We build machines that rout printed circuit boards and part them from their panels.
They need a motor spindle that turns small carbide cutters and lets the machine change them without an operator. We need 1,000 spindles a year.

1. Speed: any setting from 10,000 to 70,000 rpm.
2. Output: 400 W in short bursts and 200 W continuously; 7 Ncm in bursts up to 50,000 rpm.
3. Supply: our inverter gives three phases at 60 V, 8 A at most, up to 1,333 Hz. It controls voltage and frequency only, without a rotor position signal. It reads a KTY84 temperature sensor.
4. Cutters: 3.175 mm h6 shanks. The side force is up to 25 N, 10 mm ahead of the tool holder. A cutter must not slip below 15 Ncm.
5. Tool change: at standstill, with compressed air at 5 to 6 bar from a tube of 4 mm outside diameter. The cutter must stay held if air or power fails.
6. Mounting: a water-cooled split bracket, 65 mm long, for a 33 mm h6 barrel. The complete spindle goes in nose first and comes out rearward. The bracket is the only cooling.
7. Room: at most 250 mm long, including the shipping pin and the air connection. The body behind the bracket may be 55 mm in diameter. Connections may reach 55 mm from the axis.
8. Mass: at most 1.2 kg.
9. Dust: glass-fibre dust must stay out of the bearings. Clean, dry air at 1 bar is available from a second tube of 4 mm outside diameter. Protection is to IP54 with this air on.
10. Nose: our protective caps screw on with M22 x 0.75 and must seal.
11. Cable: our plug is size 15 with six 1 mm contacts, and its cable must leave rearward.
12. Static: the turning shaft must be earthed to the machine, because the boards carry sensitive parts.

---

**What the bracket and the inverter settle**

The bracket wants 65 mm of plain 33 mm barrel, and everything ahead of it must pass through. So motor and bearings go inside the barrel, and the air and cable connections go behind the bracket. The front cap is 32.8 mm across.

At 1,333 Hz a two-pole field turns at 80,000 rpm. At the required 70,000 rpm that leaves 12% for slip. A four-pole motor would stop at 40,000 rpm. I size everything that turns for 80,000 rpm.

The side force gives the bearing loads. It acts 13.5 mm ahead of the shaft's nose, the front pair is centred at 34 mm and the rear bearing at 112 mm. The front pair carries 25 x 125.5 / 78 = 40 N and the rear bearing 15 N.

**A cage rotor in a 26 mm bore**

A permanent-magnet rotor would be more efficient, but it needs control that follows its position, and its magnets need a retaining sleeve in the air gap. A copper cage starts on voltage and frequency alone.

The stator is 26 mm outside, 15 mm inside and 38 mm long. The rotor is 14.7 mm across, which leaves a 0.15 mm gap. For 7 Ncm the shear on its surface is 2 x 0.07 / (pi x 0.0147² x 0.038) = 5.4 kPa, a modest figure for a small motor. Sixteen copper bars are brazed into two end rings. Each bar's hole opens to the gap by a 0.4 mm slit, so that the field cannot leak round the bar. The 1.2 mm bar cannot pass the slit.

The sensor lies in the rear end winding. The stator is bonded into the stainless barrel, which carries its heat to the bracket.

**Three bearings that stay loaded when warm**

Two 10 x 22 x 6 mm angular contact bearings stand in tandem at the front and take the plunge. One 8 x 19 x 6 mm bearing stands at the rear. All have ceramic balls and are rated for 90,000 and 100,000 rpm.

Fixed preload is the simpler choice, but a shaft 30 K warmer than the barrel grows by 78 x 0.00001 x 30 = 0.023 mm between the bearings, and the preload would change with it. Instead the rear outer ring slides in a ground sleeve, and two nested wave washers of 25 N each press on it.

**Springs hold the cutter, air lets it go**

Holding by air would drop the cutter when the air fails. So springs pull a drawbar, which draws a three-jaw collet into a taper in the shaft.

The taper has 5 degrees a side. With 294 N of pull and friction of 0.1, the jaws press with 294 / tan(5 + 5.7 degrees) = 1,560 N and hold 1,560 x 0.1 x 1.59 mm = 25 Ncm. At 15 degrees a side the same pull would hold only 12 Ncm.

The springs must fit round a 3.8 mm drawbar in an 8 mm space. A coil spring there could have 1.9 mm wire at most, and at the 420 N of full release it would see about 1,450 MPa at the inside of the coil, too much for wire that is loaded at every tool change. Twenty-eight disc springs in 14 nested pairs do it in 12.6 mm. The clamping force closes within the shaft, so the bearings do not carry it.

**Enough push at 5 bar**

Release takes 420 N for the discs, about 185 N for the return spring and an estimated 50 N of seal drag: 655 N. A single piston with the same liner and screws in a 55 mm body could have a 38 mm bore, which gives only 567 N at 5 bar.

Two 32 mm pistons in line fit a 49 mm body. Air passes through the rear piston's hollow rod to the front one, and together they give 0.5 x (2 x 804 - 79) = 765 N.

The pad on the front piston stands 0.5 mm clear of the turning nut. The stroke is 1.3 mm, so it pushes the collet 0.8 mm forward. The push would load the front balls backwards. After 0.08 mm of shaft movement, a collar on the inner spacer lands in the outer spacer and is meant to take it while the balls still have play. That leaves 0.72 mm to open the collet. With groove radii of 0.52 ball diameters in both rings, the balls' play would be only 2 x 0.04 x 3.2 x sin(15 degrees) = 0.066 mm, so the collar's gap must be reduced to suit the bearing maker's figure before release.

**Air to the nose, earth from the shaft**

A hose at the nose would not pass the bracket. Sealing air enters the housing instead, fills a gallery round the barrel and runs forward through two 1.5 mm drilled holes. It passes the cap's thread on two flats and leaves through a 0.3 mm gap round the flinger, the shaft's front nut. A washer keeps it off the balls. The motor room is a dead end, so no air blows through the bearings.

Ceramic balls insulate the shaft. A 2 mm carbon therefore rubs on the centre of the drawbar's end, where the speed is lowest. Its charge drains through piston, return spring and nickel-plated liner to the housing.

**Making 1,000 a year**

- Round pieces are turned from bar, which needs no moulds. Most threads end in reliefs, and ground shoulders in undercuts.
- Bearing seats, pilots and the collet's cone are ground, after hardening where a piece is hardened.
- Laminations are stamped and stacked. The rotor is ground after brazing.
- Housing, cylinder, liner and pistons are aluminium. Bores that O-rings slide into have lead-ins.
- The lead grommet is moulded silicone.
- Bearings, disc springs, seals, screws, carbon, sensor, air fittings and the angled connector are bought. The discs' outsides are ground to 7.96 mm, so that they can spread in the 8.02 mm bore.

**Order of assembly**

1. Screw the housing on the barrel. Bond in the stator, draw its leads out through the grommet and bond in the rear sleeve.
2. Shrink the cage on the shaft and balance them. Add front bearings, spacers and flinger, and slide the rotor in from the front.
3. Fit wave washers, rear bearing and spring cup, then spring seat, drawbar with discs, and collet. Trim the balance.
4. Fit cap washer and cap, each washer ground to its spindle.
5. Fit air elbow, earth lead and connector, then the release cylinder.

**Check against the brief**

1. Speed: the field and the bearing ratings allow it; the rotor's critical speed and the stress in its copper rings must be worked out before release, and speed under load is to be tested.
2. Output: to be tested, above all the 200 W in a cooled bracket.
3. Supply: two poles suit the 1,333 Hz, the AWG20 phase leads bear 8 A and a KTY84 is fitted. The current drawn at 7 Ncm is to be tested.
4. Cutters: the shank size is met. Grip is 25 Ncm by calculation at standstill and depends on friction, so it is to be tested, as is running under 25 N. Centrifugal force on the jaws lowers the grip at speed; by how much is still to be calculated.
5. Tool change: 765 N against 655 N at 5 bar; seal drag and the jaws' release are to be tested, once the collar's gap is reduced to spare the balls. Holding without air or power is met.
6. Mounting: met, with 77 mm of plain barrel and 32.8 mm at the widest point ahead of it.
7. Room: met. 221.5 mm long of 250 allowed, 49 mm body of 55, connector 49 mm from the axis of 55.
8. Mass: met, at about 1.0 kg against 1.2 kg.
9. Dust and IP54: to be tested.
10. Nose: the M22 x 0.75 thread is met, with an O-ring behind it; the seal is to be tested.
11. Cable: met, rearward only, from a size 15 receptacle with six 1 mm contacts.
12. Static: the path is there; its resistance is to be tested.

These weak spots stay open:

- The open taper frees the jaws by 0.126 mm in diameter, and they need 0.1 mm. The collet must be ground accurately, and the tolerances of cone and stroke must be summed against the 0.026 mm to spare.
- The connector's head meets the flange's screw heads if it is turned, so it cannot be re-aimed, and access to those screws needs a trial.
- An empty collet draws in by 0.3 mm and leaves only 0.2 mm between nut and pad. A pin belongs in it whenever no cutter does; the buyer is to be asked whether the machine can block a start with neither.
- Changing bearings means dismantling the rotor, which is work for us and not for the user.

design.py (build123d, millimetres) builds the pieces and their assembly, and ends with product, the parts list, where each made piece names the folder of its shop programs. Its other words: bodies: what moves as one, the first standing still; joins: how the copies of a body hold; joints: a tree, each at 0 in the pose drawn; after: joints that move first; holds_by: the pair that keeps a setting, or hand, or load; stops: copies that meet at the end of a range; followers: pushed along until they touch; springs: their two ends; order: each copy with the way it comes from, and how far; show: about six seconds of the product at work; stands: false if it is held, hung or bolted down; mounted: what a wall, door or bench holds; comes_out: pulls right out; along: threaded on before the wire is fixed; part_of: the larger machine; in_place: wound, tied or threaded where it sits; yearly: how many are made in a year; spec: the ratings, loads, sizes and flows of such a product; harnesses: wires and cables with their ends, holds and runs, cut to length. Part 1 of 2:

FILE: design.py
"""PCB routing motor spindle: 33 mm barrel, 80,000 rpm induction motor, collet opened by air."""
from math import cos, radians, sin, tan

from build123d import *


# Stations along the axis, from the shaft's nose rearward. Each turned piece has its origin on its own front face.
Z_PIN, Z_COLLET, Z_COLLAR, Z_CAP, Z_SEAM, Z_HOUSING, Z_CYLINDER, Z_END = -13, -3.5, 15, 20.5, 31, 108, 150, 192
BARREL_D, HOUSING_D = 33, 49  # the barrel is h6, for a water-cooled 33 mm spindle bracket
CAP_D, FLINGER_D, AIR_SLIT = BARREL_D - 0.2, 16.8, 0.3  # the cap passes freely through the bracket, and over the flinger
NOSE_D = 9.4  # passes through the flinger's thread
ROLL = 8
EDGE = 0.3
M2_5, M3, M5 = (2.5, 0.45), (3, 0.5), (5, 0.8)  # threads: diameter, pitch
COLLAR_THREAD = (22, 0.75)  # takes a protective nose cap
CAP_THREAD, BARREL_THREAD, PAD_THREAD = (27, 0.75), (32, 0.75), (5, 0.5)
FLINGER_THREAD, CUP_THREAD = (10, 0.5), (8, 0.5)  # the cup's is left-hand, so that starting tightens both
RELIEF, UNDERCUT = 1, 0.4  # run-out of these threads and of the grinding wheel: width, depth on the diameter
CORD, GLAND_W, GLAND_DEPTH, SLIDING_DEPTH = 1.5, 2, 1.25, 1.35  # O-rings and their grooves
COLLAR_SEAL = 19
NOTCHES, NOTCH_W, NOTCH_L, NOTCH_DEPTH, NOTCH_R, NOTCH_ANGLE = 4, 3, 2.3, 1.2, 0.6, -14
MARK_W, MARK_L, MARK_ANGLE = 1.5, 4.3, 36  # witness slot in the cap

# Two 71900 in tandem take the plunge; wave washers behind pull the shaft into them through a 719/8 with 50 N, hot or cold
FRONT_BORE, FRONT_OD, REAR_BORE, REAR_OD, BEARING_B, BALL = 10, 22, 8, 19, 6, 3.2
FRONT_SEAT, REAR_SEAT, SLEEVE_BORE = FRONT_BORE + 0.004, REAR_BORE + 0.004, REAR_OD + 0.01  # k5 seats; the rear outer ring slides
PILOT_PLAY, PILOT_L = 0.006, 3  # flinger and cup are the shaft's nuts; a ground bore centres each on its bearing's seat
SPACER_L, ABUTMENT_D, SHOULDER_D = 6, 13, 19  # the spacers are ground to one length
CATCH_D, CATCH_GAP = 17, 0.08  # at a tool change the inner spacer's collar lands in the outer spacer, so that the balls bear none of the push
WASHER_T, NIP = 2, 0.01  # the cap's washer is ground to fit, so that the outer rings are nipped when the seam is shut
Z_BARREL, Z_BEARING, Z_SLEEVE, Z_REAR_BEARING = 24, 25, 106, 109
Z_WASHER, Z_SPACER = Z_BEARING - WASHER_T, Z_BEARING + BEARING_B
Z_ABUTMENT = Z_SPACER + SPACER_L + BEARING_B
Z_CUP = Z_REAR_BEARING + BEARING_B
Z_FRONT_THREAD, Z_FRONT_SEAT, Z_REAR_THREAD = Z_COLLAR + 1.5, Z_BEARING - PILOT_L, Z_CUP + PILOT_L + RELIEF
HOOK_HOLES, HOOK_D, HOOK_DEPTH, Z_HOOK = 4, 2, 1.5, 19  # for a pin spanner; drilled deeper to trim the balance
WAVES, WAVE_OD, WAVE_ID, WAVE_T, WAVE_H = 2, 18.6, 15.3, 0.25, 1
Z_WAVES = Z_REAR_BEARING - WAVE_H - (WAVES - 1) * WAVE_T
Z_BARREL_END, Z_FLANGE, FLANGE_L, LEAD_FLAT = 123.5, 132, 1.5, 10.5  # the sleeve's flat and flange shut the leads off from all that turns
Z_FLAT_END = Z_FLANGE - 1
RAMP_H, RAMP_ANGLE = 1, 30  # the flat's front edge slides in under the leads

# Two-pole cage motor
Z_CORE, CORE_L, STATOR_OD, STATOR_ID, AIR_GAP = 55, 38, 26, 15, 0.15
SLOTS, SLOT_IN, SLOT_OUT, TOOTH, SLOT_MOUTH = 12, 8, 10.7, 1.3, 1
HEAD_L, HEAD_OD, HEAD_ID = 9, 23.4, 16  # end windings, taped and 0.8 clear of the barrel
HEAD_MID, Z_HEAD_END = (HEAD_OD + HEAD_ID) / 4, Z_CORE + CORE_L + HEAD_L
SENSOR_D, SENSOR_L, SENSOR_ANGLE = 2.2, 5, 18  # buried in the rear end winding
BARS, BAR_D, BAR_HOLE, BAR_CIRCLE, RING_L, RING_BORE = 16, 1.2, 1.25, 12.4, 3, 10.4
BAR_SLIT = 0.4  # opens each bar's hole to the air gap, so that the field can't leak round the bar
ROTOR_D, SLEEVE_D, ROTOR_SEAT = STATOR_ID - 2 * AIR_GAP, STATOR_OD - 0.02, FRONT_BORE + 0.02

# Collet, drawbar and disc springs
SHANK, JAW_SPRING, PIN_L = 3.175, 0.1, 28  # 1/8 inch h6 tool shank; the free jaws stand so much wider
TAPER, MOUTH_D, COLLET_GUIDE, Z_JAWS, Z_NECK, Z_COLLET_END = 5, 7.4, 6, 6.5, 15, 26
Z_SOCKET = Z_COLLET_END + 0.3  # an empty collet stops on this floor, while the nut is still clear of the pad
SLITS, SLIT_W, Z_SLIT, SAW_D, SAW_TIP = 3, 0.4, 9.5, 16, 0.8  # the saw's centre stops at Z_SLIT, its rim SAW_TIP from the axis
DRAWBAR_D, DRAWBAR_HOLE, STUD_L, STUD_RELIEF = 3.8, 4, 5, 1.3
LANDS, LAND_D, LAND_L = (48, 78, 108), DRAWBAR_HOLE - 0.01, 5  # keep the bar from whirling
DISC_OD, DISC_ID, DISC_T, DISC_CONE, DISC_PAIRS = 8, 4.2, 0.4, 0.1, 14  # pressed to half their cone: 294 N
DISC_GROUND = DISC_OD - 0.04  # the free discs are ground to this, since their rims spread as they flatten
SEAT_T = 1.4  # the seat under the discs is ground to suit their stack, which sets that force
CUP_D, CUP_BORE = 10.5, DISC_OD + 0.02  # the ground bore centres discs and nut
SHIELD_D, SHIELD_T, TRIM_D = 18.4, 1, 12.5  # a disc covers the rear bearing; the band at the rear is stock to trim the balance
NUT_L, NUT_AF, CUP_SLOT, EARS_L = 6, 7, 7.1, 2.5  # the cup's two ears key the nut while a collet is screwed in or out
Z_SHAFT_END = Z_REAR_THREAD + 4.5
Z_DISCS = Z_SHAFT_END + SEAT_T
Z_NUT = Z_DISCS + DISC_PAIRS * (2 * DISC_T + DISC_CONE)
Z_CUP_END, NUT_TRAVEL = Z_NUT + 2.5, 1.1
Z_NUT_HEAD, Z_EARS, Z_NUT_END = Z_CUP_END + NUT_TRAVEL, Z_CUP_END + EARS_L, Z_NUT + NUT_L
TIP_AF, TIP_L = 5.5, 2.5  # hexagon for the collet key

# Tandem release cylinder
PAD_GAP, OPENING = 0.5, 0.8
STROKE = PAD_GAP + OPENING
BORE, ROD, LINER_D, PISTON_T = 32, 10, 35, 4.5
PAD_D, PAD_AF, PAD_T, PAD_STEM = 13, 11, 2, 5.5  # its head keeps piston and spring in the liner when the cylinder is off
SHIM_T = 0.5  # chosen to set the pad's gap
PLAY = 0.15  # leaves room for the coats
Z_PAD = Z_NUT_END + PAD_GAP
Z_SHIM = Z_PAD + PAD_T
Z_ROD, Z_PAD_END = Z_SHIM + SHIM_T, Z_SHIM + PAD_STEM
Z_LINER, Z_SPRING, Z_PISTON, Z_PLATE, Z_LINER_END, Z_PLATE_END, Z_FLOOR = 146.5, 151.5, 164.5, 170, 174, 177, 186
Z_REAR_ROD = Z_PISTON + PISTON_T
RETURN_OD, RETURN_WIRE, RETURN_L = 16, 2, Z_PISTON - Z_SPRING  # 150 N at rest, three times the drag of the seals
TIES, TIE_CIRCLE, TIE_START, TIE_L, TIE_HOLE, TIE_BORE, TIE_SINK, TIE_TAP = 6, 41, 30, 45, 3.4, 6, 3.2, 7.5
LINER_VENT, CROSS_HOLE, CROSS_D = 158, 170.7, 1.5
VENTS, VENT_D = [(161, -75), (178.3, -75), (169.5, 5)], 1  # station, angle
Z_VENT_RELIEF = 179.5  # the bore is wider up to here, so that no seal crosses a vent's edge

# Sealing air
AIR_HOLES, AIR_D, AIR_CIRCLE, AIR_FLATS, Z_GALLERY, GALLERY_W = 2, 1.5, 29.2, 25, 115, 2.5
POCKETS, POCKET_D, POCKET_CIRCLE, POCKET_DEPTH, AIR_RING_D = 3, 5, 20.6, 1, 20  # the ring spreads the air evenly round the slit
SPOT_D, PORT_TAP, PORT_D, STUD = 10, 4.7, 2, 3.5

# Air fittings
Z_ELBOW, ELBOW_ANGLE, ELBOW_SEAT, ELBOW_HEX, ELBOW_AXIS, ELBOW_REACH = 116.5, -50, 23.9, 3.5, 4.3, 17
STUD_AF, FITTING_HEX, FITTING_L = 7, 2, 14.5
TUBE, TUBE_DEPTH = 4, 14  # push-in 4: both take tube of 4 outside, 2.5 inside

# Connector and its block
Z_CONNECTOR, BLOCK, BLOCK_R, BLOCK_SEAT, BLOCK_H, FLANGE_T, SCREW_SQUARE = 123, 24, 2, 21, 7, 3, 19
PLUG_H, PLUG_D, PLUG_FRONT, PLUG_STEP, PLUG_END = 11.8, 18, -9.5, 37, 48
COVER_H, COVER_W, COVER_SCREW, COVER_SEAM = 21, 9, -6, 3
BLOCK_BORE, BLOCK_SEAL, BLOCK_GLAND, BLOCK_SCREW, BLOCK_HOLE, BLOCK_TAP = 15, 17, 1.15, 14, 2.8, 4.7
LEADS_AT, LEAD_HOLE, SWIVEL_D = (4.3, 2), 6, 17  # from the middle of the seat
COVER_T, COVER_BOSS, TROUGH_START = 2, 5, -3  # with the cover off, insert and leads are laid into the head from above
CONTACTS, CONTACT_CIRCLE, CONTACT_START, INSERT_D, INSERT_START, INSERT_L = 6, 8, 23, 14, 27, 10
RIB_D, RIB_START, RIB_W = 12.5, 31, 2  # a rib in the cover locks the insert by its groove
CRIMP_D, CRIMP_BORE = 1.9, 1.1  # the contacts' barrels

# Wiring: three phases and the sensor's pair run from the stator to the connector, and an earth lead from the housing
POWER_WIRE, SENSOR_WIRE, PHASE_AMPS, SENSOR_AMPS = "AWG20 PTFE 600 V", "AWG26 PTFE 600 V", 8, 0.002
LEAD_ROOT, LEAD_PITCH, LEAD_LIFT = 10.3, 1.5, 1.1  # the phases leave the winding side by side, and lie so on the sleeve's flat
PHASE_RUN, SENSOR_RUN, SOCKET_RUN, EARTH_RUN = 31, 33, 42, 39  # free lengths: the insert lifts out of the open head, and the earth goes taut last
EARTH_ASIDE = 3  # in the head the earth lead lies beside the others, clear of the cover's seam
GROMMET_L, GROMMET_BORE, GROMMET_GRIP, GROMMET_MOUTH = 8.3, 3.5, 4, 5.4  # grips the sleeved leads, 3.8 across; its lip stands over the hole's inner edge
GROMMET_SEAT, GROMMET_RIM, GROMMET_SQUEEZE = 7, 1.5, 0.2  # its rim is caught in a counterbore, under block and earth lug
EARTH_ON, EARTH_TURN, EARTH_TAP, EARTH_SCREW = (2.4, -3.6), 170, 4.4, 5  # the earth's own screw on the seat, inside the block
LUG_D, LUG_HOLE, LUG_T, LUG_BORE, LUG_BARREL, LUG_BEND, LUG_H = 6, 2.7, 0.8, 1.6, 5, 5, 6.6  # ring terminal DIN 46234 2.5-1, bent up at its barrel
LUG_WIRE = LUG_BEND + LUG_T + LUG_BORE / 2
LOCK_D, LOCK_T = 4.8, 0.45  # the earth screw's lock washer

# Earthing carbon: it lies captive in the pad and rubs on the centre of the drawbar's end, at 8 m/s at most
CARBON_D, CARBON_COLLAR, CARBON_COLLAR_L, CARBON_WEAR, CARBON_LIFT = 2, 4, 1.5, 2.5, 1
BRUSH_COIL, BRUSH_WIRE, BRUSH_SPRING = 2.8, 0.2, 6.5  # presses with 0.25 N
Z_CARBON_END = Z_PAD_END + CARBON_WEAR + CARBON_COLLAR_L


def steps(start, *rows, inside=False):
    """Points (diameter, z) of a turned outline from rows (diameter or a cone's two, end station, front chamfer, rear chamfer)."""
    points, z, way = [], 0, 2 if inside else -2
    for d, end, front, rear in [(*row, 0, 0)[:4] for row in rows]:
        (a, b), end = d if isinstance(d, tuple) else (d, d), end - start
        points += [(a + way * front, z), (a, z + front), (b, end - rear), (b + way * rear, end)]
        z = end
    return list(dict.fromkeys((round(d, 3), round(z, 3)) for d, z in points))


def bores(start, *rows):
    return steps(start, *rows, inside=True)


def cone(z):
    return MOUTH_D - 2 * z * tan(radians(TAPER))


def relief(thread):
    return thread[0] - 1.6 * thread[1]


def core_hole(thread):
    return round(thread[0] - thread[1], 2)


def gland(d, z, sealed, depth=GLAND_DEPTH):
    """Two rows: a land of diameter d, and an O-ring groove from z that seals in a bore."""
    return (d, z, EDGE), (sealed - 2 * depth, z + GLAND_W)


Z_CAP_LIP, Z_CAP_THREAD = Z_WASHER + 1.5, Z_SEAM - 1.5
Z_BARREL_THREAD, Z_BARREL_SEAL, Z_LINER_SEAL, Z_ROD_SEAL, Z_PLATE_SEAL, Z_REAR_ROD_SEAL = Z_GALLERY + GALLERY_W, 109.5, 147.3, 148.6, 171, 173.7
Z_PISTON_SEAL, Z_REAR_PISTON_SEAL = Z_REAR_ROD - (PISTON_T + GLAND_W) / 2, Z_FLOOR - (PISTON_T + GLAND_W) / 2
Z_DRAWBAR, Z_BARREL_THREAD_END = Z_COLLET_END - STUD_L, Z_BARREL_END - 1.5

# Turned outlines
BARREL_OUT = steps(Z_BARREL, (CAP_THREAD[0], Z_CAP_THREAD, 0.5), (relief(CAP_THREAD), Z_SEAM), (BARREL_D, Z_GALLERY, 0.2, 0.5),
                   (28, Z_BARREL_THREAD), (BARREL_THREAD[0], Z_BARREL_END, 0, 0.5))
BARREL_IN = bores(Z_BARREL, (FRONT_OD, Z_ABUTMENT - RELIEF, EDGE), (FRONT_OD + UNDERCUT, Z_ABUTMENT), (SHOULDER_D, Z_ABUTMENT + 2),
                  (STATOR_OD - 1, Z_CORE, 0, 0.2), (STATOR_OD, Z_BARREL_END, 0, 0.5))
CAP_OUT = steps(Z_COLLAR, (COLLAR_THREAD[0], Z_CAP - GLAND_W, 0.5), (COLLAR_SEAL, Z_CAP), (CAP_D, Z_SEAM, 0.4, 0.2))
CAP_IN = bores(Z_COLLAR, (FLINGER_D + 2 * AIR_SLIT, Z_WASHER - POCKET_DEPTH, EDGE), (AIR_RING_D, Z_WASHER),
               (CAP_THREAD[0] + 0.4, Z_CAP_LIP), (CAP_THREAD[0], Z_SEAM - 2), (AIR_CIRCLE + AIR_D + 0.3, Z_SEAM))
WASHER_OUT, WASHER_IN = steps(0, (FRONT_OD - 0.1, WASHER_T + NIP)), bores(0, (FLINGER_D + 2 * AIR_SLIT, WASHER_T + NIP))  # also keeps the sealing air off the balls
FLINGER_OUT = steps(Z_COLLAR, (FLINGER_D, Z_BEARING - 0.5, 0.2), (ABUTMENT_D, Z_BEARING))
FLINGER_IN = bores(Z_COLLAR, (FLINGER_THREAD[0], Z_FRONT_SEAT - RELIEF), (FRONT_BORE + UNDERCUT, Z_FRONT_SEAT), (FRONT_SEAT + PILOT_PLAY, Z_BEARING, 0, EDGE))
SHAFT_OUT = steps(0, (NOSE_D, Z_FRONT_THREAD - RELIEF, EDGE), (relief(FLINGER_THREAD), Z_FRONT_THREAD), (FLINGER_THREAD[0], Z_FRONT_SEAT - RELIEF, EDGE), (relief(FLINGER_THREAD), Z_FRONT_SEAT),
                  (FRONT_SEAT, Z_ABUTMENT - RELIEF), (FRONT_BORE - UNDERCUT, Z_ABUTMENT), (ABUTMENT_D, Z_CORE - RING_L, 0.2, 0.2),
                  (ROTOR_SEAT, Z_CORE + CORE_L + RING_L), (FRONT_BORE - 0.2, Z_REAR_BEARING), (REAR_BORE - UNDERCUT, Z_REAR_BEARING + RELIEF),
                  (REAR_SEAT, Z_REAR_THREAD - RELIEF), (relief(CUP_THREAD), Z_REAR_THREAD), (CUP_THREAD[0], Z_SHAFT_END, 0, EDGE))
SHAFT_IN = bores(0, ((MOUTH_D, COLLET_GUIDE), (MOUTH_D - COLLET_GUIDE) / 2 / tan(radians(TAPER))), (COLLET_GUIDE, Z_SOCKET), (DRAWBAR_HOLE, Z_SHAFT_END))
INNER_SPACER_OUT = steps(0, (ABUTMENT_D, SPACER_L / 2 - 0.5, 0.2), ((ABUTMENT_D, ABUTMENT_D + 1), SPACER_L / 2), (CATCH_D, SPACER_L))
INNER_SPACER_IN = bores(0, (FRONT_SEAT + PILOT_PLAY, SPACER_L, 0.2))
OUTER_SPACER_OUT = steps(0, (FRONT_OD - 0.05, SPACER_L, 0, EDGE))
OUTER_SPACER_IN = bores(0, (CATCH_D - 2, SPACER_L / 2 - CATCH_GAP), ((CATCH_D + 0.6, CATCH_D + 1.6), SPACER_L / 2 - CATCH_GAP + 0.5), (CATCH_D + 1.6, SPACER_L))
SLEEVE_OUT = steps(Z_SLEEVE, (SLEEVE_D, Z_FLANGE - 0.5, 0.5), ((SLEEVE_D, SLEEVE_D + 1), Z_FLANGE), (30.5, Z_FLANGE + FLANGE_L, 0, EDGE))
SLEEVE_IN = bores(Z_SLEEVE, (15, Z_WAVES), (SLEEVE_BORE, Z_CUP + 3), ((SLEEVE_BORE, REAR_OD + 0.3), Z_CUP + 4), (REAR_OD + 0.3, Z_FLANGE + FLANGE_L, 0, EDGE))
RING_OUT, RING_IN = steps(0, (ROTOR_D, RING_L)), bores(0, (RING_BORE, RING_L))
CUP_OUT = steps(Z_CUP, (CUP_D, Z_CUP + 0.5), (SHIELD_D, Z_CUP + 0.5 + SHIELD_T), (CUP_D, Z_NUT - 2), (TRIM_D, Z_EARS, 0, 0.2))
CUP_IN = bores(Z_CUP, (REAR_SEAT + PILOT_PLAY, Z_REAR_THREAD - RELIEF, 0.2), (REAR_BORE + UNDERCUT, Z_REAR_THREAD), (CUP_THREAD[0], Z_SHAFT_END - RELIEF / 2),
               (REAR_BORE + UNDERCUT, Z_SHAFT_END + RELIEF / 2), (CUP_BORE, Z_EARS, 0, 0.2))
SEAT_OUT, SEAT_IN = steps(0, (DISC_OD, SEAT_T)), bores(0, (DISC_ID, SEAT_T))
COLLET_OUT = steps(Z_COLLET, (6.3, Z_COLLET + TIP_L, 0.5), ((cone(Z_COLLET + TIP_L), cone(Z_JAWS)), Z_JAWS), (4.6, Z_NECK), (COLLET_GUIDE - 0.03, Z_COLLET_END, 0, EDGE))
COLLET_IN = bores(Z_COLLET, (SHANK, Z_JAWS, EDGE), (SHANK + JAW_SPRING, Z_PIN + PIN_L), (M3[0], Z_COLLET_END))
DRAWBAR_OUT = steps(Z_DRAWBAR, (M3[0], Z_COLLET_END - STUD_RELIEF, EDGE), (relief(M3), Z_COLLET_END), *[row for z in LANDS for row in ((DRAWBAR_D, z), (LAND_D, z + LAND_L))],
                    (DRAWBAR_D, Z_NUT), (relief(M3), Z_NUT + STUD_RELIEF), (M3[0], Z_NUT_END, 0, EDGE))
NUT_OUT = steps(Z_NUT, (DISC_OD, Z_NUT_HEAD), (CUP_D, Z_NUT_END, 0, 0.2))
NUT_IN = bores(Z_NUT, (M3[0], Z_NUT_END))
HOUSING_OUT = steps(Z_HOUSING, (HOUSING_D, Z_CYLINDER, 0.5, 0.4))
HOUSING_IN = bores(Z_HOUSING, (BARREL_D + 0.04, Z_BARREL_SEAL, EDGE), (BARREL_D + 2 * GLAND_DEPTH, Z_BARREL_SEAL + GLAND_W), (BARREL_D + 0.04, Z_BARREL_THREAD),
                   (BARREL_THREAD[0], Z_BARREL_THREAD_END), (BARREL_THREAD[0] + 0.4, Z_BARREL_END), (STATOR_OD + 0.2, Z_FLANGE, 0, 0.5), (33, Z_LINER), (LINER_D, Z_CYLINDER, 0, 0.5))
CYLINDER_OUT = steps(Z_CYLINDER, (HOUSING_D, Z_END, 0.4, 0.8))
CYLINDER_IN = bores(Z_CYLINDER, (LINER_D, Z_PLATE_END, EDGE), (BORE + 0.6, Z_VENT_RELIEF), ((BORE + 0.6, BORE), Z_VENT_RELIEF + 1), (BORE, Z_FLOOR), (25, Z_FLOOR + 0.6), (M5[0], Z_END))
LINER_OUT = steps(Z_LINER, *gland(LINER_D - PLAY, Z_LINER_SEAL, LINER_D), (LINER_D - PLAY, LINER_VENT - 2), (LINER_D - 1, Z_LINER_END - 2.5), (LINER_D - PLAY, Z_LINER_END, 0, 0.2))
LINER_IN = bores(Z_LINER, (ROD, Z_SPRING, EDGE, 0.5), (RETURN_OD + 0.6, Z_PISTON - STROKE, 0, EDGE), (BORE, Z_LINER_END, 0, 0.5))
PLATE_OUT = steps(Z_PLATE, *gland(BORE - PLAY, Z_PLATE_SEAL, BORE), (BORE - PLAY, Z_LINER_END), (LINER_D - PLAY, Z_PLATE_END, 0, EDGE))
PLATE_IN = bores(Z_PLATE, (ROD, Z_PLATE_END, 0, 0.5))
FRONT_PISTON_OUT = steps(Z_ROD, *gland(ROD - 0.1, Z_ROD_SEAL, ROD, SLIDING_DEPTH), (ROD - 0.1, Z_PISTON),
                         *gland(BORE - PLAY, Z_PISTON_SEAL, BORE, SLIDING_DEPTH), (BORE - PLAY, Z_REAR_ROD, 0, EDGE))
FRONT_PISTON_IN = bores(Z_ROD, (PAD_THREAD[0], Z_PAD_END + 1), (core_hole(PAD_THREAD), Z_CARBON_END + CARBON_LIFT), (BRUSH_COIL + 0.2, Z_CARBON_END + BRUSH_SPRING), (0, Z_REAR_ROD))
REAR_PISTON_OUT = steps(Z_REAR_ROD, (7, Z_REAR_ROD + 3.5, EDGE), *gland(ROD - 0.1, Z_REAR_ROD_SEAL, ROD, SLIDING_DEPTH), (ROD - 0.1, Z_FLOOR - PISTON_T),
                        *gland(BORE - PLAY, Z_REAR_PISTON_SEAL, BORE, SLIDING_DEPTH), (BORE - PLAY, Z_FLOOR, 0, EDGE))
REAR_PISTON_IN = bores(Z_REAR_ROD, (3, Z_FLOOR))
PAD_OUT = steps(Z_PAD, (PAD_D, Z_SHIM, EDGE), (relief(PAD_THREAD), Z_SHIM + STUD_RELIEF), (PAD_THREAD[0], Z_PAD_END, 0, EDGE))
PAD_IN = bores(Z_PAD, (CARBON_D + 0.1, Z_PAD_END, 0.5))
GROMMET_OUT = steps(0, (GROMMET_SEAT, GROMMET_RIM), (LEAD_HOLE + GROMMET_SQUEEZE, GROMMET_GRIP), ((LEAD_HOLE + GROMMET_SQUEEZE, LEAD_HOLE), GROMMET_L))
GROMMET_IN = bores(0, (GROMMET_BORE, GROMMET_GRIP, 0.5), ((GROMMET_BORE, GROMMET_MOUTH), GROMMET_L))

UP, DOWN = (Align.CENTER, Align.CENTER, Align.MIN), (Align.CENTER, Align.CENTER, Align.MAX)
FLIP, ALONG = Rot(180, 0, 0), Location((0, 0, PLUG_H), (0, 90, 0))


def section(outside, inside=None):
    """Half the section of a round piece."""
    inside = inside or [(0, outside[0][1]), (0, outside[-1][1])]
    with BuildSketch(Plane.XZ) as sketch:
        Polygon(*[(d / 2, z) for d, z in outside + inside[::-1]], align=None)
    return sketch.sketch


def turned(outside, inside=None):
    with BuildPart() as piece:
        revolve(section(outside, inside), Axis.Z)
    return piece.part


def side(radius, z, angle=0):
    """A place on the side of the spindle: its z points outward, its x rearward."""
    return Rot(0, 0, angle) * Plane((radius, 0, z), x_dir=(0, 0, 1), z_dir=(1, 0, 0)).location


def flats(across, z0, z1, count=2):
    with PolarLocations(across / 2, count), Locations((0, 0, z0)):
        Box(5, 20, z1 - z0, align=(Align.MIN, Align.CENTER, Align.MIN), mode=Mode.SUBTRACT)


def tapped(thread, depth):
    """A blind thread with the drilled hole under it."""
    Cylinder(thread[0] / 2, depth, align=DOWN, mode=Mode.SUBTRACT)
    Cylinder(core_hole(thread) / 2, depth + 1.6 * thread[1], align=DOWN, mode=Mode.SUBTRACT)


def make_barrel():
    with BuildPart() as barrel:
        revolve(section(BARREL_OUT, BARREL_IN), Axis.Z)
        with PolarLocations(AIR_CIRCLE / 2, AIR_HOLES), Locations((0, 0, Z_SEAM - Z_BARREL)):
            Cylinder(AIR_D / 2, Z_GALLERY - Z_SEAM + 1, align=UP, mode=Mode.SUBTRACT)
        flats(AIR_FLATS, 0, Z_SEAM - Z_BARREL - 0.5)  # sealing air passes the cap's thread here
    return barrel.part


def make_front_cap():
    with BuildPart() as cap:
        revolve(section(CAP_OUT, CAP_IN), Axis.Z)
        with Locations((0, 0, Z_CAP - Z_COLLAR)), PolarLocations(CAP_D / 2, 1, MARK_ANGLE):
            Cylinder(MARK_W / 2, MARK_L, align=UP, mode=Mode.SUBTRACT)
        with BuildSketch(Plane.XY.offset(Z_CAP - Z_COLLAR)):  # for a hook spanner; round inside corners
            with PolarLocations(CAP_D / 2, NOTCHES, NOTCH_ANGLE):
                RectangleRounded(2 * NOTCH_DEPTH, NOTCH_W, NOTCH_R)
        extrude(amount=NOTCH_L, mode=Mode.SUBTRACT)
        with Locations((0, 0, Z_WASHER - Z_COLLAR)), PolarLocations(POCKET_CIRCLE / 2, POCKETS):  # air passes the washer
            Cylinder(POCKET_D / 2, POCKET_DEPTH, align=DOWN, mode=Mode.SUBTRACT)
    return cap.part


def make_cap_washer():
    return turned(WASHER_OUT, WASHER_IN)


def make_flinger():
    with BuildPart() as flinger:
        revolve(section(FLINGER_OUT, FLINGER_IN), Axis.Z)
        with Locations(*[side(FLINGER_D / 2, Z_HOOK - Z_COLLAR, 360 * k / HOOK_HOLES) for k in range(HOOK_HOLES)]):
            Hole(HOOK_D / 2, HOOK_DEPTH)
    return flinger.part


def make_shaft():
    return turned(SHAFT_OUT, SHAFT_IN)


def make_inner_spacer():
    return turned(INNER_SPACER_OUT, INNER_SPACER_IN)


def make_outer_spacer():
    return turned(OUTER_SPACER_OUT, OUTER_SPACER_IN)


def make_rear_sleeve():
    with BuildPart() as sleeve:
        revolve(section(SLEEVE_OUT, SLEEVE_IN), Axis.Z)
        with Locations((LEAD_FLAT, 0, 0)):  # way for the motor's leads
            Box(STATOR_OD, STATOR_OD, Z_FLAT_END - Z_SLEEVE, align=(Align.MIN, Align.CENTER, Align.MIN), mode=Mode.SUBTRACT)
        with BuildSketch(Plane.XZ):
            Polygon((LEAD_FLAT - RAMP_H, 0), (LEAD_FLAT, 0), (LEAD_FLAT, RAMP_H / tan(radians(RAMP_ANGLE))), align=None)
        extrude(amount=STATOR_OD / 2, both=True, mode=Mode.SUBTRACT)
    return sleeve.part


def stator_slots():
    with BuildSketch() as slots:
        Circle(SLOT_OUT)
        Circle(SLOT_IN, mode=Mode.SUBTRACT)
        with PolarLocations(SLOT_OUT, SLOTS, 180 / SLOTS):
            Rectangle(SLOT_OUT, TOOTH, mode=Mode.SUBTRACT)
        fillet(slots.vertices(), 0.5)
    return slots.sketch


def make_stator_core(stock=0):
    with BuildPart() as core:
        with BuildSketch():
            Circle((STATOR_OD - 0.04) / 2 + stock)
            Circle(STATOR_ID / 2 - stock, mode=Mode.SUBTRACT)
            add(stator_slots(), mode=Mode.SUBTRACT)
            with PolarLocations(SLOT_IN, SLOTS):
                Rectangle(2, SLOT_MOUTH, mode=Mode.SUBTRACT)
        extrude(amount=CORE_L)
    return core.part


def make_winding():  # the coils and their resin are drawn as one body
    with BuildPart() as winding:
        with BuildSketch(Plane.XZ):
            with Locations(*[(HEAD_MID, z) for z in (-HEAD_L / 2, CORE_L + HEAD_L / 2)]):
                RectangleRounded((HEAD_OD - HEAD_ID) / 2, HEAD_L, 0.5)
        revolve(axis=Axis.Z)
        extrude(stator_slots(), CORE_L)
        with Locations((0, 0, CORE_L + HEAD_L)), PolarLocations(HEAD_MID, 1, SENSOR_ANGLE):  # the coils are laced round the sensor
            Cylinder(SENSOR_D / 2, SENSOR_L, align=DOWN, mode=Mode.SUBTRACT)
    return winding.part


def make_rotor_core(stock=0):
    with BuildPart() as core:
        with BuildSketch():
            Circle(ROTOR_D / 2 + stock)
            Circle(FRONT_BORE / 2 - stock, mode=Mode.SUBTRACT)
            with PolarLocations(BAR_CIRCLE / 2, BARS):
                Circle(BAR_HOLE / 2, mode=Mode.SUBTRACT)
                Rectangle(ROTOR_D - BAR_CIRCLE, BAR_SLIT, align=(Align.MIN, Align.CENTER), mode=Mode.SUBTRACT)
        extrude(amount=CORE_L)
    return core.part


def make_rotor_bar():
    with BuildPart() as bar:
        Cylinder(BAR_D / 2, CORE_L + 2 * RING_L, align=UP)
    return bar.part


def make_end_ring():
    with BuildPart() as ring:
        revolve(section(RING_OUT, RING_IN), Axis.Z)
        with PolarLocations(BAR_CIRCLE / 2, BARS):
            Hole(BAR_HOLE / 2)
    return ring.part


def make_spring_cup():
    with BuildPart() as cup:
        revolve(section(CUP_OUT, CUP_IN), Axis.Z)
        with Locations((0, 0, Z_CUP_END - Z_CUP)):  # the slot also takes the blade that tightens the cup
            Box(CUP_SLOT, TRIM_D, EARS_L, align=UP, mode=Mode.SUBTRACT)
    return cup.part


def make_spring_seat():
    return turned(SEAT_OUT, SEAT_IN)


def make_collet():  # drawn closed on the shank; jaws and cone are ground JAW_SPRING wider, and spring open to that
    with BuildPart() as collet:
        revolve(section(COLLET_OUT, COLLET_IN), Axis.Z)
        flats(TIP_AF, 0, TIP_L, 6)
        for k in range(SLITS):  # each ends in the sweep of the saw
            with BuildSketch(Plane.XZ.rotated((0, 0, k * 360 / SLITS))):
                with Locations((SAW_D / 2 + SAW_TIP, 0)):
                    SlotCenterToCenter(2 * (Z_SLIT - Z_COLLET), SAW_D, rotation=90)
            extrude(amount=SLIT_W / 2, both=True, mode=Mode.SUBTRACT)
    return collet.part


def make_drawbar():
    return turned(DRAWBAR_OUT)


def make_drawbar_nut():
    with BuildPart() as nut:
        revolve(section(NUT_OUT, NUT_IN), Axis.Z)
        flats(NUT_AF, Z_NUT_HEAD - Z_NUT, NUT_L)
    return nut.part


def make_housing():
    with BuildPart() as housing:
        revolve(section(HOUSING_OUT, HOUSING_IN), Axis.Z)
        with Locations(side(BLOCK_SEAT, Z_CONNECTOR - Z_HOUSING)):  # seat of the connector block
            Box(BLOCK + 0.2, HOUSING_D, BLOCK_H, align=UP, mode=Mode.SUBTRACT)
            with GridLocations(SCREW_SQUARE, SCREW_SQUARE, 2, 2):
                tapped(M2_5, BLOCK_TAP)
            with Locations(EARTH_ON):
                tapped(M2_5, EARTH_TAP)
            with Locations(LEADS_AT):
                CounterBoreHole(LEAD_HOLE / 2, GROMMET_SEAT / 2, GROMMET_RIM, 10)
        with Locations(side(ELBOW_SEAT, Z_ELBOW - Z_HOUSING, ELBOW_ANGLE)):  # M5 sealing air port
            Cylinder(SPOT_D / 2, 2, align=UP, mode=Mode.SUBTRACT)
            tapped(M5, PORT_TAP)
            Hole(PORT_D / 2, 10)
        with Locations((0, 0, Z_CYLINDER - Z_HOUSING)), PolarLocations(TIE_CIRCLE / 2, TIES, TIE_START):
            tapped(M3, TIE_TAP)
    return housing.part


def make_lead_grommet():
    return turned(GROMMET_OUT, GROMMET_IN)


def make_connector_block():
    with BuildPart() as block:
        with BuildSketch():
            RectangleRounded(BLOCK, BLOCK, BLOCK_R)
        extrude(amount=BLOCK_H)
        Hole(BLOCK_BORE / 2)
        with GridLocations(SCREW_SQUARE, SCREW_SQUARE, 2, 2):
            Hole(BLOCK_HOLE / 2)
        with BuildSketch(Plane.XY, Plane.XY.offset(BLOCK_H - BLOCK_GLAND)):  # an O-ring groove in each face
            Circle((BLOCK_SEAL + CORD + GLAND_W) / 2)
            Circle((BLOCK_SEAL + CORD - GLAND_W) / 2, mode=Mode.SUBTRACT)
        extrude(amount=BLOCK_GLAND, mode=Mode.SUBTRACT)
    return block.part


def make_cylinder():
    with BuildPart() as cylinder:
        revolve(section(CYLINDER_OUT, CYLINDER_IN), Axis.Z)
        with Locations((0, 0, Z_END - Z_CYLINDER)), PolarLocations(TIE_CIRCLE / 2, TIES, TIE_START):
            CounterBoreHole(TIE_HOLE / 2, TIE_BORE / 2, TIE_SINK)
        with Locations(*[side(HOUSING_D / 2, z - Z_CYLINDER, angle) for z, angle in VENTS]):
            Hole(VENT_D / 2, 10)
    return cylinder.part


def make_liner():
    with BuildPart() as liner:
        revolve(section(LINER_OUT, LINER_IN), Axis.Z)
        with Locations(side(LINER_D / 2, LINER_VENT - Z_LINER)):  # vents the spring's room
            Hole(CROSS_D / 2, 10)
    return liner.part


def make_dividing_plate():
    return turned(PLATE_OUT, PLATE_IN)


def make_front_piston():
    return turned(FRONT_PISTON_OUT, FRONT_PISTON_IN)


def make_rear_piston():
    with BuildPart() as piston:
        revolve(section(REAR_PISTON_OUT, REAR_PISTON_IN), Axis.Z)
        with Locations(side(0, CROSS_HOLE - Z_REAR_ROD)):  # feeds the front piston
            Hole(CROSS_D / 2)
    return piston.part


def make_push_pad():
    with BuildPart() as pad:
        revolve(section(PAD_OUT, PAD_IN), Axis.Z)
        flats(PAD_AF, 0, PAD_T)
    return pad.part


def tube(outer, inner, length):
    return turned(steps(0, (outer, length)), bores(0, (inner, length)))


def make_return_spring():
    return tube(RETURN_OD, RETURN_OD - 2 * RETURN_WIRE, RETURN_L)


def make_brush_spring():
    return tube(BRUSH_COIL, BRUSH_COIL - 2 * BRUSH_WIRE, BRUSH_SPRING)


# Bought parts

def make_outer_ring(bore, od):
    mean = (bore + od) / 4
    with BuildPart() as ring:
        shoulders = bores(0, (2 * mean + 0.4 * BALL, BEARING_B / 2), (2 * mean + 0.94 * BALL, BEARING_B))  # the thick back face lies on z = 0
        revolve(section(steps(0, (od, BEARING_B, EDGE, EDGE)), shoulders), Axis.Z)
        with Locations((0, 0, BEARING_B / 2)):
            Torus(mean, 0.52 * BALL, mode=Mode.SUBTRACT)
    return ring.part


def make_inner_ring(bore, od, balls):
    mean = (bore + od) / 4
    with BuildPart() as ring:
        revolve(section(steps(0, (2 * mean - 0.6 * BALL, BEARING_B)), bores(0, (bore, BEARING_B, EDGE, EDGE))), Axis.Z)
        with Locations((0, 0, BEARING_B / 2)), PolarLocations(mean, balls):
            Sphere(BALL / 2)
    return ring.part


def make_wave_washer():
    wave = (WAVE_H - WAVE_T) / 2
    rims = [Edge.make_spline([(d / 2 * cos(a), d / 2 * sin(a), wave + wave * cos(3 * a)) for a in map(radians, range(0, 360, 10))], periodic=True) for d in (WAVE_ID, WAVE_OD)]
    with BuildPart() as washer:
        extrude(Face.make_surface_from_curves(*rims), amount=WAVE_T, dir=(0, 0, 1))
    return washer.part


def make_disc_stack():  # the 28 loose discs are drawn as one body
    pitch, land = 2 * DISC_T + DISC_CONE, 0.4
    with BuildPart() as stack:
        with BuildSketch(Plane.XZ):
            with Locations((DISC_ID / 2, 0)):
                Rectangle((DISC_GROUND - DISC_ID) / 2, DISC_PAIRS * pitch, align=Align.MIN)
            for k in range(DISC_PAIRS + 1):  # nested pairs face each other, and gape inward and outward in turn
                mouth, root = (DISC_GROUND / 2, (DISC_ID + land) / 2) if k % 2 else (DISC_ID / 2, (DISC_GROUND - land) / 2)
                add(Face(Wire.make_polygon([(root, k * pitch), (mouth, k * pitch - DISC_CONE), (mouth, k * pitch + DISC_CONE)])), mode=Mode.SUBTRACT)
        revolve(axis=Axis.Z)
    return stack.part


def make_o_ring(bore):
    with BuildPart() as ring:
        Torus((bore + CORD) / 2, CORD / 2)
    return ring.part


def hex_socket(across, depth, z):
    with Locations((0, 0, z)):
        for angle in (0, 60, 120):
            Box(across, across * tan(radians(30)), depth, rotation=(0, 0, angle), align=DOWN, mode=Mode.SUBTRACT)


def make_cap_screw(d, length, head, key):
    with BuildPart() as screw:
        revolve(section([(0.76 * d, -length), (d, 0.12 * d - length), (d, 0), (head, 0), (head, 0.9 * d), (head - 0.18 * d, d)]), Axis.Z)
        hex_socket(key, 0.55 * d, d)
    return screw.part


def make_stop_screw():
    with BuildPart() as screw:
        revolve(section([(2.3, -3), (M3[0], -2.65), (M3[0], 0)]), Axis.Z)
        hex_socket(1.5, 1.2, 0)
    return screw.part


def make_pin():
    return turned(steps(0, (SHANK, PIN_L, EDGE, EDGE)))


def make_carbon():
    return turned(steps(Z_NUT_END, (CARBON_D, Z_CARBON_END - CARBON_COLLAR_L), (CARBON_COLLAR, Z_CARBON_END)))


def make_shim():
    return tube(10, PAD_THREAD[0], SHIM_T)


def make_sensor():
    return turned(steps(0, (SENSOR_D, SENSOR_L, EDGE)))


def make_earth_lug():
    with BuildPart() as lug:
        with BuildSketch(Plane.XZ):
            with BuildLine():
                FilletPolyline((0, LUG_T / 2), (LUG_BEND + LUG_T / 2, LUG_T / 2), (LUG_BEND + LUG_T / 2, LUG_H), radius=1.5 * LUG_T)
            trace(line_width=LUG_T)
        extrude(amount=LUG_HOLE / 2, both=True)
        Cylinder(LUG_D / 2, LUG_T, align=UP)
        Hole(LUG_HOLE / 2)
        with Locations((LUG_WIRE, 0, LUG_H)):
            Cylinder(LUG_BORE / 2 + LUG_T, LUG_BARREL, align=DOWN)
            Hole(LUG_BORE / 2)
    return lug.part


def make_earth_washer():  # drawn pressed flat and without its teeth
    return tube(LOCK_D, LUG_HOLE, LOCK_T)


def make_fitting_stud(height, spigot):
    with BuildPart() as stud:
        with BuildSketch():
            RegularPolygon(STUD_AF / 2, 6, major_radius=False)
        extrude(amount=height)
        Cylinder(2, height + spigot, align=UP)
        Cylinder(M5[0] / 2, STUD, align=DOWN)
        hex_socket(2.5, height + spigot + STUD, height + spigot)  # the air's way also takes a hexagon key
    return stud.part


def make_elbow_body():
    with BuildPart() as body:
        Cylinder(3.7, ELBOW_AXIS + 3.7, align=UP)
        fillet(body.edges().sort_by(Axis.Z)[-1], 2)
        with Locations(Location((0, 0, ELBOW_AXIS), (0, 90, 0))):
            add(turned(steps(0, (6.8, 6), (8.2, ELBOW_REACH - 1.6, 0.7, EDGE), (6, ELBOW_REACH - 1), (8, ELBOW_REACH, 0, EDGE))))
            Cylinder(1.25, ELBOW_REACH, align=UP, mode=Mode.SUBTRACT)
        with Locations(Location((ELBOW_REACH, 0, ELBOW_AXIS), (0, 90, 0))):
            Hole(TUBE / 2 + 0.05, TUBE_DEPTH)
        Cylinder(1.3, ELBOW_AXIS + 1.4, align=UP, mode=Mode.SUBTRACT)
        Cylinder(2, 2, align=UP, mode=Mode.SUBTRACT)
    return body.part


def make_fitting_body():
    return turned(steps(0, (8.2, FITTING_L - 1.6, 0, EDGE), (6, FITTING_L - 1), (8, FITTING_L, 0, EDGE)), bores(0, (TUBE, FITTING_L - TUBE_DEPTH), (TUBE + 0.1, FITTING_L)))


def make_connector_flange():
    with BuildPart() as flange:
        with BuildSketch():
            RectangleRounded(BLOCK, BLOCK, BLOCK_R)
        extrude(amount=FLANGE_T)
        Cylinder(SWIVEL_D / 2, 2 * FLANGE_T, align=UP)  # the head swivels on this
        Hole(BLOCK_BORE / 2)
        with GridLocations(SCREW_SQUARE, SCREW_SQUARE, 2, 2):
            Hole(BLOCK_HOLE / 2)
    return flange.part


def connector_shell():
    with BuildPart() as shell:
        with BuildSketch(Plane.YZ.offset(PLUG_FRONT)) as body:  # a tube under a flat cover with sloping flanks
            with Locations((0, PLUG_H)):
                Circle(PLUG_D / 2)
            Polygon((-PLUG_D / 2 + 0.6, PLUG_H + COVER_SEAM), (PLUG_D / 2 - 0.6, PLUG_H + COVER_SEAM), (COVER_W / 2, COVER_H), (-COVER_W / 2, COVER_H), align=None)
            fillet(body.vertices().group_by(Axis.Y)[-1], 2)
        extrude(amount=PLUG_STEP - PLUG_FRONT)
        with Locations(*[Location((PLUG_FRONT, hand * COVER_W / 2, PLUG_H), (0, 0, -hand * 35)) for hand in (1, -1)]):  # bevelled corners
            Box(6, 16, 2 * PLUG_D, align=(Align.MAX, Align.CENTER, Align.CENTER), mode=Mode.SUBTRACT)
        with BuildSketch(Plane.XY.offset(COVER_H)):  # the cover ends in a round tongue
            with Locations((PLUG_STEP - 10, 0)):
                Rectangle(10, PLUG_D, align=(Align.MIN, Align.CENTER))
                Ellipse(8.5, COVER_W / 2 + 0.6, mode=Mode.SUBTRACT)
        extrude(amount=-0.8, mode=Mode.SUBTRACT)
        with Locations(*[(PLUG_FRONT, hand * PLUG_D / 2, PLUG_H + COVER_SEAM) for hand in (1, -1)]):  # the cover's seam
            Box(PLUG_STEP - PLUG_FRONT, 2, EDGE, align=(Align.MIN, Align.CENTER, Align.CENTER), mode=Mode.SUBTRACT)
        with Locations(ALONG):
            add(turned([(PLUG_D - 1.4, PLUG_STEP), (PLUG_D - 1.4, PLUG_END - 0.5), (PLUG_D - 2.4, PLUG_END)]))
        with Locations((0, 0, FLANGE_T)):  # neck and swivel ring
            add(turned(steps(0, (21, 3.5), (22.5, 5.5, 0.4, 0.4), (20.5, 6.5, 0, 0.5))))
            Box(PLUG_END * 2, BLOCK, 2, align=DOWN, mode=Mode.SUBTRACT)
            Cylinder(SWIVEL_D / 2, FLANGE_T, align=UP, mode=Mode.SUBTRACT)
        Cylinder(INSERT_D / 2 - 0.5, PLUG_H + 2, align=UP, mode=Mode.SUBTRACT)
        with Locations(ALONG * Pos(0, 0, TROUGH_START)):
            Cylinder(INSERT_D / 2, PLUG_END - TROUGH_START, align=UP, mode=Mode.SUBTRACT)
        with Locations((COVER_SCREW, 0, COVER_H)):
            CounterSinkHole(M2_5[0] / 2, 2.8, 6, 90)
        with Locations((PLUG_STEP - 0.5, 0, COVER_H)):  # the cover's catch
            Box(1.6, 3, 1.5, align=DOWN, mode=Mode.SUBTRACT)
    return shell.part


def cover_room():
    """What lies above the shell's seam, less the boss that takes the cover's screw."""
    with BuildPart() as room:
        with Locations((PLUG_FRONT, 0, PLUG_H + COVER_SEAM)):
            Box(PLUG_STEP - PLUG_FRONT, BLOCK, COVER_H, align=(Align.MIN, Align.CENTER, Align.MIN))
        with Locations((COVER_SCREW, 0, COVER_H - COVER_T)):
            Cylinder(COVER_BOSS / 2, COVER_H, align=DOWN, mode=Mode.SUBTRACT)
    return room.part


def make_connector_head():
    with BuildPart() as head:
        add(connector_shell())
        add(cover_room(), mode=Mode.SUBTRACT)
        with Locations((TROUGH_START, 0, PLUG_H)):
            Box(PLUG_STEP - TROUGH_START, INSERT_D, COVER_SEAM, align=(Align.MIN, Align.CENTER, Align.MIN), mode=Mode.SUBTRACT)
    return head.part


def make_connector_cover():  # its gasket, its rear hook and the insert's key are left out
    with BuildPart() as cover:
        add(connector_shell())
        with Locations(ALONG * Pos(0, 0, RIB_START)):
            add(tube(INSERT_D, RIB_D, RIB_W))
        add(cover_room(), mode=Mode.INTERSECT)
        with Locations((COVER_SCREW, 0, COVER_H)):
            Hole(BLOCK_HOLE / 2)
    return cover.part


def make_connector_insert():
    with BuildPart() as insert:
        revolve(section(steps(INSERT_START, (INSERT_D, RIB_START), (RIB_D, RIB_START + RIB_W), (INSERT_D, INSERT_START + INSERT_L))), Axis.Z)
        with PolarLocations(CONTACT_CIRCLE / 2, CONTACTS):
            Hole(0.75)
    return insert.part

def make_connector_contact():
    with BuildPart() as contact:
        revolve(section(steps(CONTACT_START, (CRIMP_D, INSERT_START), (1.5, INSERT_START + INSERT_L), (1, PLUG_END - 3, 0, 0.2))), Axis.Z)
        Cylinder(CRIMP_BORE / 2, INSERT_START - CONTACT_START, align=UP, mode=Mode.SUBTRACT)
    return contact.part


def make_cover_screw():
    with BuildPart() as screw:
        revolve(section([(2, -5), (2.5, -4.75), (2.5, -1.55), (5.6, 0)]), Axis.Z)
        hex_socket(1.5, 1.1, 0)
    return screw.part


# The axis lies along x, with the nose at x = 0
POSE = Plane((0, 0, HOUSING_D / 2), x_dir=(0, -cos(radians(ROLL)), -sin(radians(ROLL))), z_dir=(1, 0, 0)).location
BLOCK_AT = POSE * side(BLOCK_SEAT, Z_CONNECTOR)
PLUG_AT = BLOCK_AT * Pos(0, 0, BLOCK_H)
ELBOW_AT = POSE * side(ELBOW_SEAT, Z_ELBOW, ELBOW_ANGLE)
EARTH_AT = BLOCK_AT * Pos(EARTH_ON) * Rot(0, 0, EARTH_TURN)
GROMMET_AT = BLOCK_AT * Pos(LEADS_AT) * FLIP
SENSOR_AT = POSE * Rot(0, 0, SENSOR_ANGLE) * Pos(HEAD_MID, 0, Z_HEAD_END - SENSOR_L)
CRIMPS_AT = PLUG_AT * ALONG * Pos(0, 0, CONTACT_START)
CONTACTS_AT = [CRIMPS_AT * place for place in PolarLocations(CONTACT_CIRCLE / 2, CONTACTS)]


def at(z):
    return POSE * Pos(0, 0, z)


if __name__ == "__main__":
    front_outer, front_inner = make_outer_ring(FRONT_BORE, FRONT_OD), make_inner_ring(FRONT_BORE, FRONT_OD, 11)
    bar, end_ring, contact, wave_washer = make_rotor_bar(), make_end_ring(), make_connector_contact(), make_wave_washer()
    piston_seal, rod_seal, body_seal, block_seal = (make_o_ring(d) for d in (BORE - 2 * SLIDING_DEPTH, ROD - 2 * SLIDING_DEPTH, LINER_D - 2 * GLAND_DEPTH, BLOCK_SEAL))
    tie_screw, block_screw = make_cap_screw(3, TIE_L, 5.5, 2.5), make_cap_screw(2.5, BLOCK_SCREW, 4.5, 2)
    assembly = Compound(children=[
        at(Z_BARREL) * make_barrel(),  # Barrel-1
        at(Z_COLLAR) * make_front_cap(),  # Front cap-1
        at(Z_CAP - GLAND_W / 2) * make_o_ring(COLLAR_SEAL),  # Collar seal-1
        at(Z_WASHER - NIP) * make_cap_washer(),  # Cap washer-1
        at(Z_COLLAR) * make_flinger(),  # Flinger-1
        at(0) * make_shaft(),  # Shaft-1
        *[at(z) * FLIP * front_outer for z in (Z_SPACER, Z_ABUTMENT)],  # Front bearing outer ring
        *[at(z) * FLIP * front_inner for z in (Z_SPACER, Z_ABUTMENT)],  # Front bearing inner ring
        at(Z_SPACER) * make_inner_spacer(),  # Inner spacer-1
        at(Z_SPACER) * make_outer_spacer(),  # Outer spacer-1
        at(Z_CORE) * make_stator_core(),  # Stator core-1
        at(Z_CORE) * make_winding(),  # Winding-1
        SENSOR_AT * make_sensor(),  # Temperature sensor-1
        at(Z_CORE) * make_rotor_core(),  # Rotor core-1
        *[at(Z_CORE - RING_L) * place * bar for place in PolarLocations(BAR_CIRCLE / 2, BARS)],  # Rotor bar
        *[at(z) * end_ring for z in (Z_CORE - RING_L, Z_CORE + CORE_L)],  # End ring
        at(Z_SLEEVE) * make_rear_sleeve(),  # Rear sleeve-1
        *[at(Z_WAVES + k * WAVE_T) * wave_washer for k in range(WAVES)],  # Wave washer
        at(Z_REAR_BEARING) * make_outer_ring(REAR_BORE, REAR_OD),  # Rear bearing outer ring-1
        at(Z_REAR_BEARING) * make_inner_ring(REAR_BORE, REAR_OD, 9),  # Rear bearing inner ring-1
        at(Z_CUP) * make_spring_cup(),  # Spring cup-1
        at(Z_SHAFT_END) * make_spring_seat(),  # Spring seat-1
        at(Z_DISCS) * make_disc_stack(),  # Disc spring stack-1
        at(Z_DRAWBAR) * make_drawbar(),  # Drawbar-1
        at(Z_NUT) * make_drawbar_nut(),  # Drawbar nut-1
        at(Z_COLLET) * make_collet(),  # Collet-1
        at(Z_PIN + PIN_L) * FLIP * make_stop_screw(),  # Stop screw-1
        at(Z_PIN) * make_pin(),  # Transport pin-1
        at(Z_HOUSING) * make_housing(),  # Housing-1
        *[at(z + GLAND_W / 2) * body_seal for z in (Z_BARREL_SEAL, Z_LINER_SEAL)],  # Housing seal
        GROMMET_AT * make_lead_grommet(),  # Lead grommet-1
        EARTH_AT * make_earth_lug(),  # Earth lug-1
        EARTH_AT * Pos(0, 0, LUG_T) * make_earth_washer(),  # Earth washer-1
        EARTH_AT * Pos(0, 0, LUG_T + LOCK_T) * make_cap_screw(2.5, EARTH_SCREW, 4.5, 2),  # Earth screw-1
        BLOCK_AT * make_connector_block(),  # Connector block-1
        *[BLOCK_AT * Pos(0, 0, z) * block_seal for z in (BLOCK_GLAND / 2, BLOCK_H - BLOCK_GLAND / 2)],  # Block seal
        PLUG_AT * make_connector_flange(),  # Connector flange-1
        *[PLUG_AT * Pos(0, 0, FLANGE_T) * place * block_screw for place in GridLocations(SCREW_SQUARE, SCREW_SQUARE, 2, 2)],  # Flange screw
        PLUG_AT * make_connector_head(),  # Connector head-1
        PLUG_AT * ALONG * Pos(0, 0, INSERT_START) * make_connector_insert(),  # Connector insert-1
        *[place * contact for place in CONTACTS_AT],  # Connector contact
        PLUG_AT * make_connector_cover(),  # Connector cover-1
        PLUG_AT * Pos(COVER_SCREW, 0, COVER_H) * make_cover_screw(),  # Connector cover screw-1
        ELBOW_AT * make_fitting_stud(ELBOW_HEX, 2),  # Air elbow stud-1
        ELBOW_AT * Pos(0, 0, ELBOW_HEX) * make_elbow_body(),  # Air elbow body-1
        at(Z_CYLINDER) * make_cylinder(),  # Cylinder-1
        at(Z_LINER) * make_liner(),  # Liner-1
        at(Z_PLATE) * make_dividing_plate(),  # Dividing plate-1
        at(Z_ROD) * make_front_piston(),  # Front piston-1
        at(Z_REAR_ROD) * make_rear_piston(),  # Rear piston-1
        at(Z_PAD) * make_push_pad(),  # Push pad-1
        at(Z_SHIM) * make_shim(),  # Pad shim-1
        at(Z_NUT_END) * make_carbon(),  # Earthing carbon-1
        at(Z_CARBON_END) * make_brush_spring(),  # Brush spring-1
        at(Z_SPRING) * make_return_spring(),  # Return spring-1
        *[at(z + GLAND_W / 2) * piston_seal for z in (Z_PISTON_SEAL, Z_PLATE_SEAL, Z_REAR_PISTON_SEAL)],  # Bore seal
        *[at(z + GLAND_W / 2) * rod_seal for z in (Z_ROD_SEAL, Z_REAR_ROD_SEAL)],  # Rod seal
        *[at(Z_END - TIE_SINK) * place * tie_screw for place in PolarLocations(TIE_CIRCLE / 2, TIES, TIE_START)],  # Cylinder screw
        at(Z_END) * make_fitting_stud(FITTING_HEX, 0.5),  # Release fitting stud-1
        at(Z_END + FITTING_HEX) * make_fitting_body(),  # Release fitting body-1
    ])


def point(place, *xyz):
    return [round(v, 3) for v in (place * Pos(*xyz)).position]


def way(place, *xyz):
    return [round(v, 5) for v in (place * Pos(*xyz)).position - place.position]


def on_axis(z):
    return point(POSE, 0, 0, z)


def thread(male, size, start, end, origin=0, **more):
    return {"male": male, "d": size[0], "pitch": size[1], "from": [0, 0, round(start - origin, 3)], "to": [0, 0, round(end - origin, 3)], **more}


def made(name, material, finish, **more):
    return {name: {"folder": name.lower().replace(" ", "_"), "material": material, "finish": finish, **more}}
